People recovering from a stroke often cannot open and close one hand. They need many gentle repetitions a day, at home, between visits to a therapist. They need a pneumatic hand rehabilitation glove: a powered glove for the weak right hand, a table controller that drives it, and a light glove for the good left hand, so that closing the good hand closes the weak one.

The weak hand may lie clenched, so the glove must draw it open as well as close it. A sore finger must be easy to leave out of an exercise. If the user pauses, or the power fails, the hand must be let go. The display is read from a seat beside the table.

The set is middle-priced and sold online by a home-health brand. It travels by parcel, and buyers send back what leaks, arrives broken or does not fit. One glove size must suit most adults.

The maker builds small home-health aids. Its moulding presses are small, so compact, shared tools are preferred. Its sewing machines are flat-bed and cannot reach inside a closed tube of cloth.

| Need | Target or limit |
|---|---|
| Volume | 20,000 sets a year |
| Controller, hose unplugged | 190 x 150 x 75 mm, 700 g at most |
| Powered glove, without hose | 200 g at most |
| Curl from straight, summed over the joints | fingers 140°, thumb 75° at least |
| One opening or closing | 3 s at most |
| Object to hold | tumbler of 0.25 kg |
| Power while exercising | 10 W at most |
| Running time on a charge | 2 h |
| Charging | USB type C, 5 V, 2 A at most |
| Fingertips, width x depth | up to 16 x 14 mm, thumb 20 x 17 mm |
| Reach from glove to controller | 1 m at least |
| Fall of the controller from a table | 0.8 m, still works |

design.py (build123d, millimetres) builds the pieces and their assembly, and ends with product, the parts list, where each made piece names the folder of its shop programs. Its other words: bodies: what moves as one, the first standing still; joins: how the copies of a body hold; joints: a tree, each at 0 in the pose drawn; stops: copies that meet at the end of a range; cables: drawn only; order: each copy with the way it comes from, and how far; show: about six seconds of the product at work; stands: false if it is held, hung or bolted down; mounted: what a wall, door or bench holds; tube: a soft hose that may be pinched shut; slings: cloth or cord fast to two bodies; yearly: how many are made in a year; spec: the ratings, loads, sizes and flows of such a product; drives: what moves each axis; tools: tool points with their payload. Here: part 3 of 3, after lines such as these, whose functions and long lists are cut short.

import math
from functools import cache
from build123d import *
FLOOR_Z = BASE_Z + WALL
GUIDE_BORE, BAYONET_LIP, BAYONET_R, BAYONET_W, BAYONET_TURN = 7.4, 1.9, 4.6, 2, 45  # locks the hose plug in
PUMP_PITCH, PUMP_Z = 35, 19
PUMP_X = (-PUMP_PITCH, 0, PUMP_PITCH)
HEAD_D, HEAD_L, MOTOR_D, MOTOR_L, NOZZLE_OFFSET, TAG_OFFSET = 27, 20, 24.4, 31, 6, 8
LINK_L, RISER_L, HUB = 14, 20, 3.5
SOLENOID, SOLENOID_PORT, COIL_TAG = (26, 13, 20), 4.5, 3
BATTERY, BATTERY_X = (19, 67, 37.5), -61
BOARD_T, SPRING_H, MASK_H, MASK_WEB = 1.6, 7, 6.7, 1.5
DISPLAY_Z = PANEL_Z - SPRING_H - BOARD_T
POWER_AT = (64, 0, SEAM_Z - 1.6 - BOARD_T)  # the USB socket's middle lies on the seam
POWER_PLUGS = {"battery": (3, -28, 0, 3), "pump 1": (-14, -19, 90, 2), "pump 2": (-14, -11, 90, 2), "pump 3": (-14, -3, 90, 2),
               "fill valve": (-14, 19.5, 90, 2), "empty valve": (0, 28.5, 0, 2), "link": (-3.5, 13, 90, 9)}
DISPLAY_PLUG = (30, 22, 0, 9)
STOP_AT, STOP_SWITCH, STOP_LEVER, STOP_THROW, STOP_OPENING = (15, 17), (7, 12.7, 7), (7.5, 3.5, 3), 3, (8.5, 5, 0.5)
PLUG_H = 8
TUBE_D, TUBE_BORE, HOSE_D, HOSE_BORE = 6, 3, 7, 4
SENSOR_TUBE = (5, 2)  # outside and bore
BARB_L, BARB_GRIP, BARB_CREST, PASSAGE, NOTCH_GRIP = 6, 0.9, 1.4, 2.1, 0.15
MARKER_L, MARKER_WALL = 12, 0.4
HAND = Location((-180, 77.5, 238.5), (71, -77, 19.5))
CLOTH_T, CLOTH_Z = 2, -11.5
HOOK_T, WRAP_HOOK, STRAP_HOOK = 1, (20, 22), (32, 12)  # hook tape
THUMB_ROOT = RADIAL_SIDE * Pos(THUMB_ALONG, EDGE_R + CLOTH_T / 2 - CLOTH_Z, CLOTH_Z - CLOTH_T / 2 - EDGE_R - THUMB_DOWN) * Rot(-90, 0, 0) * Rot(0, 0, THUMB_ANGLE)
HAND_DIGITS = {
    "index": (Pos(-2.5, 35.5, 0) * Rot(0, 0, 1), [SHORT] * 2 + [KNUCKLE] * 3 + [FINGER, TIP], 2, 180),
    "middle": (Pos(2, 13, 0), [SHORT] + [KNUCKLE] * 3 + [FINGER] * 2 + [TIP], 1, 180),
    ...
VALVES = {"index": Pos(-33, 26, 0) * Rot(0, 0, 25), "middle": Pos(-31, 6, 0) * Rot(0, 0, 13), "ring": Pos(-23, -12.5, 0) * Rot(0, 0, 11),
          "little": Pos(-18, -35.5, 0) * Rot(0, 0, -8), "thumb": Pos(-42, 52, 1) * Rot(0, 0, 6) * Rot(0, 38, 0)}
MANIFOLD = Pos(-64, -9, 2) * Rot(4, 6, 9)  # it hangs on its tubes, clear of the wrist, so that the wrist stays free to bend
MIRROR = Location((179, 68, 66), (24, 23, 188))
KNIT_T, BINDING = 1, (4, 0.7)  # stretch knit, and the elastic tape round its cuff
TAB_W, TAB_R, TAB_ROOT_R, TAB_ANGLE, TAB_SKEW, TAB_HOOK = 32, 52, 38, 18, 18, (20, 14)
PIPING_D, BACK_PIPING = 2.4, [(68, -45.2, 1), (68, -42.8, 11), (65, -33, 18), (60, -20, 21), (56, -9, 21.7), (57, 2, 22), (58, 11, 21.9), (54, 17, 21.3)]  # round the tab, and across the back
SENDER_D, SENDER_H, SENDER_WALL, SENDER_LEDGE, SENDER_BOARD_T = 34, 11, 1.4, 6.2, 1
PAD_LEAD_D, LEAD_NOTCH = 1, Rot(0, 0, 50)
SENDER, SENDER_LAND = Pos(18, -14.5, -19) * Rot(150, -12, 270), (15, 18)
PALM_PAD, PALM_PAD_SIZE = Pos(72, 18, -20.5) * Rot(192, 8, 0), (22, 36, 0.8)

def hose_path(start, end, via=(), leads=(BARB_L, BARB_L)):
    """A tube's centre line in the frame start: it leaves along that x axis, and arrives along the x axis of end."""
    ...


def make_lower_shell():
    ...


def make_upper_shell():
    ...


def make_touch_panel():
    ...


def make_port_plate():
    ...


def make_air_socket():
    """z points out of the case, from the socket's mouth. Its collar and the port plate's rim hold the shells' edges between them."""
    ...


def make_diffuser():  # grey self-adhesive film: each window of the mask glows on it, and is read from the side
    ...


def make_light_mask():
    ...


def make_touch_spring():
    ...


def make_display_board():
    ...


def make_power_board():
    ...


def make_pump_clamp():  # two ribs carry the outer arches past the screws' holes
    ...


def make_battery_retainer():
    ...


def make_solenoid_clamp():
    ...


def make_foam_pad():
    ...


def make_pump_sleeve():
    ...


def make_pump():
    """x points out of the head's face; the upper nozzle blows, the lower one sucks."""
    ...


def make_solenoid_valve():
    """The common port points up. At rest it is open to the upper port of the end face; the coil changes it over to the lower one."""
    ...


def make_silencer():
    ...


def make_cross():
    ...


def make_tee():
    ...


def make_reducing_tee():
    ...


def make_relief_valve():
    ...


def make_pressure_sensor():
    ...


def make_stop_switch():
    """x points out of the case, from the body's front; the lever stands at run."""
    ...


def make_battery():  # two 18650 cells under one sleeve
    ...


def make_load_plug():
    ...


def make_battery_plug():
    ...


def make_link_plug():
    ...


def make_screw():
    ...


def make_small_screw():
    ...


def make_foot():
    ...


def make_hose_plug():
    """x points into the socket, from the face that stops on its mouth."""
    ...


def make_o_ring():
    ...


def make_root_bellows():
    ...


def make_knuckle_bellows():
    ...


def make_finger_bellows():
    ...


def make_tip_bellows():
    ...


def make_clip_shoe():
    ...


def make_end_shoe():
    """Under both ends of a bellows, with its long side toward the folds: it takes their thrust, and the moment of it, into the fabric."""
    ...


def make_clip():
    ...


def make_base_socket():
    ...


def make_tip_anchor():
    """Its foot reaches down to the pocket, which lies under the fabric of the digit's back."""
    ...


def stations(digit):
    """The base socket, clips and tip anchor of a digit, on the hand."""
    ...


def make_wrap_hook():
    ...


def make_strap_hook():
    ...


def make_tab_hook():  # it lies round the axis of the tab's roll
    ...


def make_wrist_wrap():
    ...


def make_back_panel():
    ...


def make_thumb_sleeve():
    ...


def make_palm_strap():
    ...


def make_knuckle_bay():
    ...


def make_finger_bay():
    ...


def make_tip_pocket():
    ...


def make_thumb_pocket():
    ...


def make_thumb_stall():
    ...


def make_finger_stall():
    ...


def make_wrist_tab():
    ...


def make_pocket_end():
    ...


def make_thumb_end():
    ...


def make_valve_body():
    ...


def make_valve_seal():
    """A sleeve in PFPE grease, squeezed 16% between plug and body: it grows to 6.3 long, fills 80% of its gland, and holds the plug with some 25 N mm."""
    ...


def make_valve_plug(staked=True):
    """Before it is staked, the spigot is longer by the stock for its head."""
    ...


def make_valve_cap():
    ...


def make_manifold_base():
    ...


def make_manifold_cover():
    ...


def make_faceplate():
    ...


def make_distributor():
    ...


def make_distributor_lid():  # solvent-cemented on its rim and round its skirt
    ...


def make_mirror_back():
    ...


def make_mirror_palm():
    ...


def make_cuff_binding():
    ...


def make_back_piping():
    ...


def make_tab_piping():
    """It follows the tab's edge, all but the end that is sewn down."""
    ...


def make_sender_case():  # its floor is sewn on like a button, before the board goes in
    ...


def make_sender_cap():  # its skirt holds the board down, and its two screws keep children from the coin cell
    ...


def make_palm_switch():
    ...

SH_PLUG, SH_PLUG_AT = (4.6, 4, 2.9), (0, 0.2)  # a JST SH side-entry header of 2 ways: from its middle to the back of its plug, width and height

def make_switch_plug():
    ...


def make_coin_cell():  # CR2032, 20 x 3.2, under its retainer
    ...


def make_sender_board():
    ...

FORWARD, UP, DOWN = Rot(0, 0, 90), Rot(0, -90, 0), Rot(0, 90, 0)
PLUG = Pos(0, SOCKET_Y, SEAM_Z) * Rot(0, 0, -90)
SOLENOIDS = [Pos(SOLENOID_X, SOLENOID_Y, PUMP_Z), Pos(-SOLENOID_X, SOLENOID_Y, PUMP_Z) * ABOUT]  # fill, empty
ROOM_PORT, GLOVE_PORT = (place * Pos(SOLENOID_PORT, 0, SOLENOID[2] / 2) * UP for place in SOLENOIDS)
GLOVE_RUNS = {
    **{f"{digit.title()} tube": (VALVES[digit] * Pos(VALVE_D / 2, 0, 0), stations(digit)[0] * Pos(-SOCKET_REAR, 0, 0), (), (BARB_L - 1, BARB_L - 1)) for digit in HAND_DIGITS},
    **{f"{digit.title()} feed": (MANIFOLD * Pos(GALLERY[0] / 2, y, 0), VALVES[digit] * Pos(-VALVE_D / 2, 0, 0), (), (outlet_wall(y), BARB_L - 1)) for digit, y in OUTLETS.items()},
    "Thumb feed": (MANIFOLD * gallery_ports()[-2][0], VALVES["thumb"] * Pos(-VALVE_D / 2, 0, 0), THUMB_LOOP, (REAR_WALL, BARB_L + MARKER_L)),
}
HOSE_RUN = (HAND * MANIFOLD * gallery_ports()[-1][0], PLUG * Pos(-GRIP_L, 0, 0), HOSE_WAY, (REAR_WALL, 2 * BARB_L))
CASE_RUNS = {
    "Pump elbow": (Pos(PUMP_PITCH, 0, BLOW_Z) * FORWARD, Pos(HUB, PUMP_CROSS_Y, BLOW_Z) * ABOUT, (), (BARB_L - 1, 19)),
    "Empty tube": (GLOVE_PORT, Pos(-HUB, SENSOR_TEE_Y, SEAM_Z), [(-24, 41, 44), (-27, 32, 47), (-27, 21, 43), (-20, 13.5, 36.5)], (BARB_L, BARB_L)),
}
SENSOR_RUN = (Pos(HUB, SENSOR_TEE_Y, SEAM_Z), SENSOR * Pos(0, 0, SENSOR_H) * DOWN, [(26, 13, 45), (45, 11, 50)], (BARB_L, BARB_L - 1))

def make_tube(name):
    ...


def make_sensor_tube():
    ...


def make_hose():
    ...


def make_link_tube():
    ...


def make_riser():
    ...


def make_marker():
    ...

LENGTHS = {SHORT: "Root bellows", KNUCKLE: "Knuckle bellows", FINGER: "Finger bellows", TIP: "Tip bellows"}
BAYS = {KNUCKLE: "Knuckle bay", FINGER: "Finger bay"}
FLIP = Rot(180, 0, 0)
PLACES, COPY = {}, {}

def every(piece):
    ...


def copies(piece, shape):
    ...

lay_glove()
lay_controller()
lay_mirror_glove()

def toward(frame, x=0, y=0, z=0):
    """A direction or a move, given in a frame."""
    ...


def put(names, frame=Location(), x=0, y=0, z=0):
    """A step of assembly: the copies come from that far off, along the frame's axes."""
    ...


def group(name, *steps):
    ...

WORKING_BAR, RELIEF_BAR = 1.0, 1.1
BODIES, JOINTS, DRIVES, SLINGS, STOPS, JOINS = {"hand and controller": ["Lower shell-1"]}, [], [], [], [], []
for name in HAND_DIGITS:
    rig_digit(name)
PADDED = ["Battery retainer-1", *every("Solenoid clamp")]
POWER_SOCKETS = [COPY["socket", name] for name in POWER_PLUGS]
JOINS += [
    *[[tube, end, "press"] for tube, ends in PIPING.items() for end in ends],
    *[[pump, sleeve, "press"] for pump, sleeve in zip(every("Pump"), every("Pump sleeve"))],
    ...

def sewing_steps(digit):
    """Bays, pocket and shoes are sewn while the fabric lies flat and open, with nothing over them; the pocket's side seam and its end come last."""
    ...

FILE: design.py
def air_steps(digit):
    """The bellows is bonded and leak-tested on the bench with its clips round it, and snaps into the shoes of the finished glove; then comes the valve."""
    groups = HAND_DIGITS[digit][1]
    frames, part, last = [HAND * frame for frame in stations(digit)], lambda kind, k: COPY[digit, kind, k], len(groups)
    chain = [put(part("clip", 0)), put(part("bellows", 1), frames[0], x=12)]
    for k in range(1, last):
        chain += [put(part("clip", k), frames[k], x=12), put(part("bellows", k + 1), frames[k], x=12)]
    valve, half_way = HAND * VALVES[digit], frames[0] * Rot(0, sum(bend for _, bend in groups) / 2, 0)
    return [
        group(f"{digit} bellows", *chain, put(part("clip", last), frames[last], x=12)), put(f"@{digit} bellows", half_way, z=20), put(f"{digit.title()} tube-1", frames[0], x=-9),
        group(f"{digit} valve", put(COPY[digit, "valve"]), put(COPY[digit, "seal"], valve, z=12), put(COPY[digit, "plug"], valve, z=18),
              put(COPY[digit, "cap"], valve, z=-6)),
        put(f"@{digit} valve", valve, x=-9), put(f"{digit.title()} feed-1", valve, x=-9)]


def screws(kind):
    return [name for key, name in COPY.items() if key and key[0] == kind]


WRIST, POD = HAND * MANIFOLD, MIRROR * SENDER
ORDER = [
    put("Lower shell-1"),
    group("pumps", put(every("Pump")), put(every("Pump sleeve"), y=-40),
          group("blowing", put("Cross-1"), put("Link tube-1", y=-12), put("Pump elbow-1", x=12), put("Pump elbow-2", x=-12)), put("@blowing", y=15),
          group("sucking", put("Cross-2"), put("Link tube-4", y=-12), put("Pump elbow-3", x=12), put("Pump elbow-4", x=-12)), put("@sucking", y=15),
          put(["Pressure tube-1", "Suction tube-1"], y=12), put(["Tee-1", "Tee-2"], y=12), put(["Link tube-2", "Link tube-5"], x=12), put(["Link tube-3", "Link tube-6"], x=-12),
          put("Fill valve-1", x=12), put("Empty valve-1", x=-12), put("Silencer-1", z=10)),
    put("@pumps", z=60), put(["Pump clamp-1", "Battery-1"], z=60), put(every("Foam pad")[len(PADDED):], z=20),
    *[step for pad, clamp in zip(every("Foam pad"), PADDED)
      for step in (group(f"padded {clamp}", put(clamp), put(pad, z=-20)), put(f"@padded {clamp}", z=60))],
    group("power board", put("Power board-1"), put([*POWER_SOCKETS, "Pressure sensor-1", "Stop switch-1"], z=15)), put("@power board", z=40),
    put(screws("clamp screw") + screws("solenoid screw") + screws("board screw"), z=50),
    group("glove line", put("Tee-3"), put("Link tube-9", x=12), put("Relief valve-1", x=12), put("Link tube-8", y=-12), put("Reducing tee-1", y=-12), put("Empty tube-1", x=-12),
          put("Sensor tube-1", x=12), put("Link tube-7", y=12), put("Air socket-1", y=12), put("Port plate-1", y=12)),
    put("@glove line", z=40),
    group("top", put("Upper shell-1"), put("Touch panel-1", z=10),
          group("display", put("Display board-1"), put(every("Touch spring"), z=15), put("Light mask-1", z=15), put("Diffuser-1", z=15), put(COPY["socket", "display"], z=-15)),
          put("@display", z=-40), put(screws("display screw"), z=-40)),
    put("@top", z=40), put(screws("case screw"), z=-60), put(every("Foot"), z=-10),
    group("plug", put("Hose plug-1"), put("O-ring-1", PLUG, x=8)),
    {**put("@plug", PLUG, x=-20), "turn": {"at": list(PLUG.position), "axis": [0, 1, 0], "angle": BAYONET_TURN}},
    group("glove", put("Wrist wrap-1"), put("Wrap hook-1", HAND, x=-40), put("Back panel-1", HAND, x=20), put("Thumb sleeve-1", HAND * THUMB_ROOT, x=30),
          *[step for digit in HAND_DIGITS for step in sewing_steps(digit)], group("strap", put("Palm strap-1"), put("Strap hook-1", HAND, z=30)), put("@strap", HAND, z=-45),
          *[step for digit in HAND_DIGITS for step in air_steps(digit)], {"put": ["Marker-1"], "along": "Thumb feed-1"},
          group("manifold", put("Distributor-1"), put("Distributor lid-1", WRIST, z=8), put("Hose-1", WRIST, x=-9), put("Manifold base-1", WRIST, z=-15)),
          put("@manifold", WRIST, x=-22), put("Manifold cover-1", WRIST, z=15), put(screws("manifold screw"), WRIST, z=-12),
          put("Faceplate-1", WRIST, z=8)),
    put("@glove", PLUG, x=-20),
    group("mirror glove", put("Mirror palm-1"),
          put("Sender case-1", POD, z=20), put("Palm switch-1", MIRROR * PALM_PAD, z=10), put("Mirror back-1", MIRROR, z=30), put("Cuff binding-1", MIRROR, x=-10),
          *[put(stall, MIRROR, x=20) for stall in every("Finger stall")],
          put("Thumb stall-1", MIRROR, z=-20), put("Back piping-1", MIRROR, z=10),
          group("tab", put("Wrist tab-1"), put("Tab piping-1", MIRROR, z=10), put("Tab hook-1", MIRROR, z=-20)), put("@tab", MIRROR, z=20),
          group("sender board", put("Sender board-1"), put("Switch plug-1", POD, z=10), put("Coin cell-1", POD, z=-10)), put("@sender board", POD, z=15),
          put("Sender cap-1", POD, z=15), put(screws("sender screw"), POD, z=15)),
    put("@mirror glove", z=60),
]


def curl(share):
    return {joint["name"]: joint["range"][0] + share * (joint["range"][1] - joint["range"][0]) for joint in JOINTS if "flexes" in joint}


def made(piece, material, finish, **more):
    return {piece: {"folder": piece.lower().replace(" ", "_"), "material": material, "finish": finish, **more}}


def tubing(piece, run, kind="silicone", bore=TUBE_BORE, diameter=TUBE_D, finish="black rubber"):
    return {piece: {"bought": f"{kind} air tube {bore} x {diameter}, {hose_path(*run).length:.0f} long ({piece.lower()})", "material": kind, "finish": finish, "tube": diameter}}


ORANGE, BLACK, GREY, WHITE = "#f07d1e fabric", "#1c1b1a fabric", "#3a3a3c plastic", "#f2f2ee plastic"


# ================================================================ leads
WIRE_D = 1.2


def pin(name, k):
    """Where lead k leaves its plug on the power board."""
    x, y, angle, ways = POWER_PLUGS[name]
    return tuple((Pos(*POWER_AT) * Pos(x, y, BOARD_T) * Rot(0, 0, angle) * Pos(2 * k + 1 - ways, 0, PLUG_H)).position)


def lead(colour, start, way, end, arrives=(0, 0, -1)):
    """A wire that rises from start, passes (point, heading) pairs, and enters its plug."""
    stops = [(start, (0, 0, 1)), *way, (end, arrives)]
    return {"d": WIRE_D, "finish": f"{colour} rubber", "through": [["hand and controller", list(point), list(heading)] for point, heading in stops]}


def leads():
    out, across = [], (1, 0, 0)
    for k, colour in enumerate(("red", "black")):
        for n, x in enumerate(PUMP_X):
            tag, plug = (x + TAG_OFFSET * (2 * k - 1), -HEAD_L - MOTOR_L - 1.6, PUMP_Z + 1.2), pin(f"pump {3 - n}", k)
            z = 42.5 + 1.3 * (2 - n)
            out.append(lead(colour, tag, [((tag[0], tag[1] + 2, z - 7), (0, 0.5, 1)), ((min(tag[0] + 5, 41), -37, z), (0.3, 1, 0)), ((plug[0] - 6, plug[1] - 1.5, z + 2), (1, 0.5, 0))], plug))
        for name, place in zip(("fill valve", "empty valve"), SOLENOIDS):
            tag, plug = tuple((place * Pos(SOLENOID[0] / 2, COIL_TAG * (2 * k - 1), SOLENOID[2] / 2 + 2.5)).position), pin(name, k)
            behind = [((-22, 52 + 2 * k, 42), across), ((30, 38 + 2 * k, 44), across), ((plug[0] - 7, plug[1] + 1 + k, 45), across)]
            way = behind if tag[0] < 0 else [((40 + k, 30, 41), (0.6, -1, 0.3))]
            out.append(lead(colour, tag, way, plug))
    for k, colour in enumerate(("red", "white", "black")):
        plug, y = pin("battery", k), -22 - 1.5 * k
        out.append(lead(colour, (BATTERY_X, y, FLOOR_Z + BATTERY[2]), [((BATTERY_X + 9, y, 49), across), ((plug[0] - 10, y - 2, 49), across)], plug))
    x, y, _, ways = DISPLAY_PLUG
    for k in range(ways):  # the link cable, core by core; its loop lets the top be lifted off before it is unplugged
        plug, aside, up = (x + 2 * k + 1 - ways, y, DISPLAY_Z - PLUG_H), WIRE_D * (k % 3 - 1), WIRE_D * (k // 3 - 1)
        way = [((54, 23 + aside, 48 - up), (-1, 1, 0)), ((38, 32 + aside, 47 - up), (-1, 0, 0)), ((-6, 32 + aside, 47 - up), (-1, 0, 0)),
               ((-6, y - aside - 2, 43 - up), across), ((plug[0] - 6, y - aside, 42 - up), across)]
        out.append(lead({0: "red", 1: "black"}.get(k, "grey"), pin("link", k), way, plug, (0, 0, 1)))
    return out


def switch_leads():
    """From the palm's switch, stitched down to the knit, up the sender's side and through its notch to the plug."""
    notch, top = SENDER * LEAD_NOTCH * Pos(SENDER_D / 2, 0, 0), SENDER_H - PAD_LEAD_D / 2
    way = [PALM_PAD * Pos(-PALM_PAD_SIZE[0] / 2, 0, PALM_PAD_SIZE[2] / 2), Pos(48, 14, -22.2) * Rot(0, 0, 30) * FLIP, Pos(38, 5, -25.3) * Rot(0, 0, 55) * FLIP,
           notch * Pos(3, 0, 5) * DOWN, notch * Pos(0, 0, top), notch * Pos(-3, 0, top), SENDER * Pos(*SH_PLUG_AT, SENDER_LEDGE + SENDER_BOARD_T) * Pos(SH_PLUG[0], 0, SH_PLUG[2] / 2)]
    return [{"d": PAD_LEAD_D, "finish": "black rubber",
             "through": [["hand and controller", list((MIRROR * stop * Pos(0, side * PAD_LEAD_D / 2, 0)).position), toward(MIRROR * stop, x=-1)] for stop in way]} for side in (-1, 1)]


if __name__ == "__main__":
    assembly = Compound(children=[
        *copies("Wrist wrap", make_wrist_wrap()),  # Wrist wrap
        *copies("Back panel", make_back_panel()),  # Back panel
        *copies("Thumb sleeve", make_thumb_sleeve()),  # Thumb sleeve
        *copies("Palm strap", make_palm_strap()),  # Palm strap
        *copies("Wrap hook", make_wrap_hook()),  # Wrap hook
        *copies("Strap hook", make_strap_hook()),  # Strap hook
        *copies("Base socket", make_base_socket()),  # Base socket
        *copies("Clip shoe", make_clip_shoe()),  # Clip shoe
        *copies("Clip", make_clip()),  # Clip
        *copies("Root bellows", make_root_bellows()),  # Root bellows
        *copies("Knuckle bellows", make_knuckle_bellows()),  # Knuckle bellows
        *copies("Finger bellows", make_finger_bellows()),  # Finger bellows
        *copies("Tip bellows", make_tip_bellows()),  # Tip bellows
        *copies("Knuckle bay", make_knuckle_bay()),  # Knuckle bay
        *copies("Tip anchor", make_tip_anchor()),  # Tip anchor
        *copies("End shoe", make_end_shoe()),  # End shoe
        *copies("Tip pocket", make_tip_pocket()),  # Tip pocket
        *copies("Pocket end", make_pocket_end()),  # Pocket end
        *copies("Valve body", make_valve_body()),  # Valve body
        *copies("Valve seal", make_valve_seal()),  # Valve seal
        *copies("Valve plug", make_valve_plug()),  # Valve plug
        *copies("Valve cap", make_valve_cap()),  # Valve cap
        *copies("Finger bay", make_finger_bay()),  # Finger bay
        *copies("Thumb pocket", make_thumb_pocket()),  # Thumb pocket
        *copies("Thumb end", make_thumb_end()),  # Thumb end
        *copies("Manifold base", make_manifold_base()),  # Manifold base
        *copies("Manifold cover", make_manifold_cover()),  # Manifold cover
        *copies("Distributor", make_distributor()),  # Distributor
        *copies("Distributor lid", make_distributor_lid()),  # Distributor lid
        *copies("Faceplate", make_faceplate()),  # Faceplate
        *copies("Small screw", make_small_screw()),  # Small screw
        *copies("Index tube", make_tube("Index tube")),  # Index tube
        *copies("Middle tube", make_tube("Middle tube")),  # Middle tube
        *copies("Ring tube", make_tube("Ring tube")),  # Ring tube
        *copies("Little tube", make_tube("Little tube")),  # Little tube
        *copies("Thumb tube", make_tube("Thumb tube")),  # Thumb tube
        *copies("Index feed", make_tube("Index feed")),  # Index feed
        *copies("Middle feed", make_tube("Middle feed")),  # Middle feed

        *copies("Ring feed", make_tube("Ring feed")),  # Ring feed
        *copies("Little feed", make_tube("Little feed")),  # Little feed
        *copies("Thumb feed", make_tube("Thumb feed")),  # Thumb feed
        *copies("Marker", make_marker()),  # Marker
        *copies("Hose", make_hose()),  # Hose
        *copies("Hose plug", make_hose_plug()),  # Hose plug
        *copies("O-ring", make_o_ring()),  # O-ring
        *copies("Lower shell", make_lower_shell()),  # Lower shell
        *copies("Upper shell", make_upper_shell()),  # Upper shell
        *copies("Touch panel", make_touch_panel()),  # Touch panel
        *copies("Port plate", make_port_plate()),  # Port plate
        *copies("Air socket", make_air_socket()),  # Air socket
        *copies("Foot", make_foot()),  # Foot
        *copies("Screw", make_screw()),  # Screw
        *copies("Display board", make_display_board()),  # Display board
        *copies("Light mask", make_light_mask()),  # Light mask
        *copies("Diffuser", make_diffuser()),  # Diffuser
        *copies("Touch spring", make_touch_spring()),  # Touch spring
        *copies("Link plug", make_link_plug()),  # Link plug
        *copies("Power board", make_power_board()),  # Power board
        *copies("Pressure sensor", make_pressure_sensor()),  # Pressure sensor
        *copies("Stop switch", make_stop_switch()),  # Stop switch
        *copies("Battery plug", make_battery_plug()),  # Battery plug
        *copies("Load plug", make_load_plug()),  # Load plug
        *copies("Pump", make_pump()),  # Pump
        *copies("Pump sleeve", make_pump_sleeve()),  # Pump sleeve
        *copies("Pump clamp", make_pump_clamp()),  # Pump clamp
        *copies("Battery", make_battery()),  # Battery
        *copies("Battery retainer", make_battery_retainer()),  # Battery retainer
        *copies("Foam pad", make_foam_pad()),  # Foam pad
        *copies("Fill valve", make_solenoid_valve()),  # Fill valve
        *copies("Silencer", make_silencer()),  # Silencer
        *copies("Solenoid clamp", make_solenoid_clamp()),  # Solenoid clamp
        *copies("Empty valve", make_solenoid_valve()),  # Empty valve
        *copies("Cross", make_cross()),  # Cross
        *copies("Link tube", make_link_tube()),  # Link tube
        *copies("Pump elbow", make_tube("Pump elbow")),  # Pump elbow
        *copies("Tee", make_tee()),  # Tee
        *copies("Reducing tee", make_reducing_tee()),  # Reducing tee
        *copies("Relief valve", make_relief_valve()),  # Relief valve
        *copies("Pressure tube", make_riser()),  # Pressure tube
        *copies("Suction tube", make_riser()),  # Suction tube
        *copies("Empty tube", make_tube("Empty tube")),  # Empty tube
        *copies("Sensor tube", make_sensor_tube()),  # Sensor tube
        *copies("Mirror back", make_mirror_back()),  # Mirror back
        *copies("Mirror palm", make_mirror_palm()),  # Mirror palm
        *copies("Finger stall", make_finger_stall()),  # Finger stall
        *copies("Thumb stall", make_thumb_stall()),  # Thumb stall
        *copies("Wrist tab", make_wrist_tab()),  # Wrist tab
        *copies("Tab piping", make_tab_piping()),  # Tab piping
        *copies("Back piping", make_back_piping()),  # Back piping
        *copies("Tab hook", make_tab_hook()),  # Tab hook
        *copies("Cuff binding", make_cuff_binding()),  # Cuff binding
        *copies("Sender case", make_sender_case()),  # Sender case
        *copies("Sender cap", make_sender_cap()),  # Sender cap
        *copies("Palm switch", make_palm_switch()),  # Palm switch
        *copies("Switch plug", make_switch_plug()),  # Switch plug
        *copies("Sender board", make_sender_board()),  # Sender board
        *copies("Coin cell", make_coin_cell()),  # Coin cell
    ])

product = {
    "name": "Pneumatic hand rehabilitation glove with table controller",
    "yearly": 20000,
    "pieces": {
        **made("Lower shell", "ABS", GREY), **made("Upper shell", "ABS", GREY), **made("Port plate", "ABS", GREY), **made("Air socket", "ABS", "black plastic"),
        **made("Touch panel", "acrylic", "#0c0c0e plastic"),  # smoked: it looks black, and the lamps shine through it
        **made("Foam pad", "foam", "black foam"), **made("Light mask", "ABS", "black plastic"), **made("Diffuser", "PET", "frosted clear"), **made("Touch spring", "spring steel", "tin"),
        **made("Display board", "FR4", "green"), **made("Power board", "FR4", "green"), **made("Sender board", "FR4", "green"),
        **made("Pump clamp", "ABS", GREY), **made("Battery retainer", "ABS", GREY), **made("Solenoid clamp", "ABS", GREY), **made("Pump sleeve", "rubber EPDM", "black rubber"),
        **made("Hose plug", "acetal (POM)", "black plastic"),
        # Soft PVC of Shore 85 A, about 20 MPa: a group of folds gives 1 mm for 0.3 to 0.4 N, against 12 N of push and 7 N of suction.
        **{k: v for piece in LENGTHS.values() for k, v in made(piece, "PVC", "black plastic", flexible=True).items()},
        **made("Clip", "ABS", "black plastic"), **made("Base socket", "ABS", "black plastic"), **made("Tip anchor", "ABS", "black plastic"),
        **made("Clip shoe", "acetal (POM)", "black plastic"), **made("End shoe", "acetal (POM)", "black plastic"),
        **made("Valve body", "acetal (POM)", WHITE), **made("Valve plug", "acetal (POM)", WHITE, set=True), **made("Valve cap", "acetal (POM)", WHITE),
        **made("Valve seal", "silicone", "white rubber"),
        **made("Manifold base", "ABS", "#1e1e20 plastic"), **made("Manifold cover", "ABS", "#1e1e20 plastic"), **made("Faceplate", "PC", "#141210 plastic"),
        **made("Distributor", "ABS", WHITE), **made("Distributor lid", "ABS", WHITE),
        **{k: v for piece in ("Back panel", "Thumb sleeve", "Palm strap", *BAYS.values(), "Tip pocket", "Thumb pocket", "Pocket end", "Thumb end")
           for k, v in made(piece, "fabric", ORANGE).items()},
        **{k: v for piece in ("Wrist wrap", "Mirror back", "Mirror palm", "Finger stall", "Thumb stall", "Wrist tab") for k, v in made(piece, "fabric", BLACK).items()},
        **made("Sender case", "ABS", "black plastic"), **made("Sender cap", "ABS", "black plastic"),
        **{k: v for piece, run in GLOVE_RUNS.items() for k, v in tubing(piece, run).items()},
        **{k: v for piece, run in CASE_RUNS.items() for k, v in tubing(piece, run, finish="white rubber").items()},
        **tubing("Hose", HOSE_RUN, bore=HOSE_BORE, diameter=HOSE_D),
        **tubing("Sensor tube", SENSOR_RUN, bore=SENSOR_TUBE[1], diameter=SENSOR_TUBE[0], finish="white rubber"),
        **{piece: {"bought": f"silicone air tube {TUBE_BORE} x {TUBE_D}, {length} long ({piece.lower()})", "material": "silicone", "finish": "white rubber", "tube": TUBE_D}
           for piece, length in (("Link tube", LINK_L), ("Pressure tube", RISER_L), ("Suction tube", RISER_L))},
        "Marker": {"bought": f"marker sleeve for a {TUBE_D} mm tube, {MARKER_L} long", "material": "PVC", "finish": WHITE},
        "Pump": {"bought": "diaphragm air pump with 370 motor and suppression capacitor, 7.4 V 2.6 W, 2 l/min, +130 and -60 kPa", "finish": "steel", "grams": 62},
        "Fill valve": {"bought": "3/2 universal solenoid air valve, 7.4 V 1.3 W (fill)", "finish": "zinc steel", "grams": 20},
        "Empty valve": {"bought": "3/2 universal solenoid air valve, 7.4 V 1.3 W (empty)", "finish": "zinc steel", "grams": 20},
        "Silencer": {"bought": "porous push-on silencer for a 4 mm barb", "material": "HDPE", "finish": WHITE},
        "Relief valve": {"bought": f"air relief valve {RELIEF_BAR * 100:.0f} kPa with 4 mm barb", "material": "acetal (POM)", "finish": WHITE},
        "Reducing tee": {"bought": "barbed reducing tee 4 x 4 x 3 mm", "material": "PP", "finish": WHITE},
        "Cross": {"bought": "barbed cross 4 mm", "material": "PP", "finish": WHITE},
        "Tee": {"bought": "barbed tee 4 mm", "material": "PP", "finish": WHITE},
        "Pressure sensor": {"bought": "pressure sensor XGZP6859D, -100 to 200 kPa, 5 V", "finish": "black plastic", "grams": 0.5},
        "Stop switch": {"bought": f"right-angle slide switch, 3 A at 28 V DC, with red lever {STOP_LEVER[0]} long", "finish": "red plastic", "grams": 1},
        "Battery": {"bought": "lithium-ion battery 2 x 18650, 7.4 V 3 Ah, with protection, balancing and thermistor", "finish": "blue plastic", "grams": 98},
        "Wrap hook": {"bought": f"sew-on hook tape {WRAP_HOOK[0]} wide, {WRAP_HOOK[1]} long", "material": "fabric", "finish": BLACK},
        "Strap hook": {"bought": f"sew-on hook tape {STRAP_HOOK[1]} wide, {STRAP_HOOK[0]} long", "material": "fabric", "finish": BLACK},
        "Tab hook": {"bought": f"sew-on hook tape {TAB_HOOK[0]} wide, {TAB_HOOK[1]} long", "material": "fabric", "finish": BLACK},
        **{piece: {"bought": f"corded piping {PIPING_D} ({piece.lower()})", "material": "fabric", "finish": BLACK} for piece in ("Tab piping", "Back piping")},
        "Cuff binding": {"bought": f"elastic binding tape {BINDING[0]} wide", "material": "fabric", "finish": BLACK},
        "Coin cell": {"bought": "CR2032 lithium battery, 3 V, in its Keystone 3034 retainer", "finish": "steel", "grams": 4},
        "Palm switch": {"bought": f"self-adhesive membrane switch pad {PALM_PAD_SIZE[0]} x {PALM_PAD_SIZE[1]}, 2 N, with leads", "material": "PET", "finish": "black plastic", "grams": 1},
        "Switch plug": {"bought": "JST SH connector, 2 ways, 1 A", "finish": WHITE, "grams": 0.1},
        "Load plug": {"bought": "JST PH connector, 2 ways, 2 A", "finish": WHITE, "grams": 0.3},
        "Battery plug": {"bought": "JST PH connector, 3 ways, 2 A", "finish": WHITE, "grams": 0.4},
        "Link plug": {"bought": "JST PH connector, 9 ways, 2 A", "finish": WHITE, "grams": 1},
        "Screw": {"bought": "TAPPING 2.9x9.5"}, "Small screw": {"bought": "TAPPING 2.2x6.5"}, "Foot": {"bought": "FOOT 12x2"}, "O-ring": {"bought": "ORING 4x1.5"},
    },
    "bodies": BODIES, "joints": JOINTS, "stops": STOPS, "slings": SLINGS, "drives": DRIVES, "joins": JOINS, "order": ORDER,
    # Rails. 7.4 V from the battery, fused at 2 A (time-lag), through the charger's power path to its SYS rail, 1.4 A at work: three pumps of 0.35 A on Q1, by the plugs "pump 1" to "pump 3";
    # the fill and the empty valve, 0.18 A each, on Q2 and Q3. 5 V, 0.1 A from the regulator on SYS, by the link cable: controller, touch chip, lamps, radio receiver; and the pressure sensor, on I2C.
    # 5 V from the USB socket, as much as the port offers on D+ and D-, 2 A at most: the charger feeds SYS first, and the cells with the rest.
    # 3 V from the coin cell: the mirror glove's sender, with the palm's switch on its two leads. There is no encoder or brake.
    # The stop switch breaks the feed from SYS to pumps and valves, and to nothing else. Above 7.4 V the controller pulses Q1 to Q3 down to that mean.
    # The fill valve joins the room, and the empty valve the glove, to the pumps' outlets (at rest) or to their inlets (coil on). Fill on: the hand closes. Empty on: it opens.
    # With both at rest (pause, a watchdog's reset, a blown fuse, a flat battery) the glove is open to the room, from pressure or from suction, whether the pumps run or not.
    "cables": leads() + switch_leads(),
    "tools": [{"on": COPY[digit, "clip", len(HAND_DIGITS[digit][1])], "at": list((HAND * stations(digit)[-1] * Pos(0, 0, CLOTH_Z)).position), "payload_kg": 0.05}
              for digit in HAND_DIGITS],  # a tumbler of 0.25 kg between five digits
    "show": [
        {"move": {"thumb valve": -90}, "seconds": 0.6},
        {"move": curl(0), "seconds": 1.6},
        {"move": curl(0.7), "seconds": 2},
        {"move": curl(0), "seconds": 2},
        {"move": dict.fromkeys(curl(0), 0), "seconds": 1.6},
    ],
    "stands": False, "mounted": ["Wrist wrap-1", "Mirror palm-1"],
    # 609 g of controller and 170 g of glove, and an estimated 45 g of mirror glove
    "spec": {"grams": 824, "volts": 7.4, "watts": 10, "run_hours": 2,
             "loads": [{"in": copy, "bar": RELIEF_BAR} for copy in ("Tip bellows-1", "Finger bellows-1", "Knuckle bellows-1", "Root bellows-1", "Distributor-1", "Valve body-1", "Air socket-1")],
             "flows": [{"of": "air", "bar": WORKING_BAR, "in": list((GLOVE_PORT * Pos(BARB_L + 1, 0, 0)).position),
                        "out": list((HAND * stations(digit)[-1]).position), "bore": 2,
                        "open": {f"{digit} valve": -90 * (digit == "thumb")}, "shut": {f"{digit} valve": 90 * (digit != "thumb")}} for digit in HAND_DIGITS]},
}
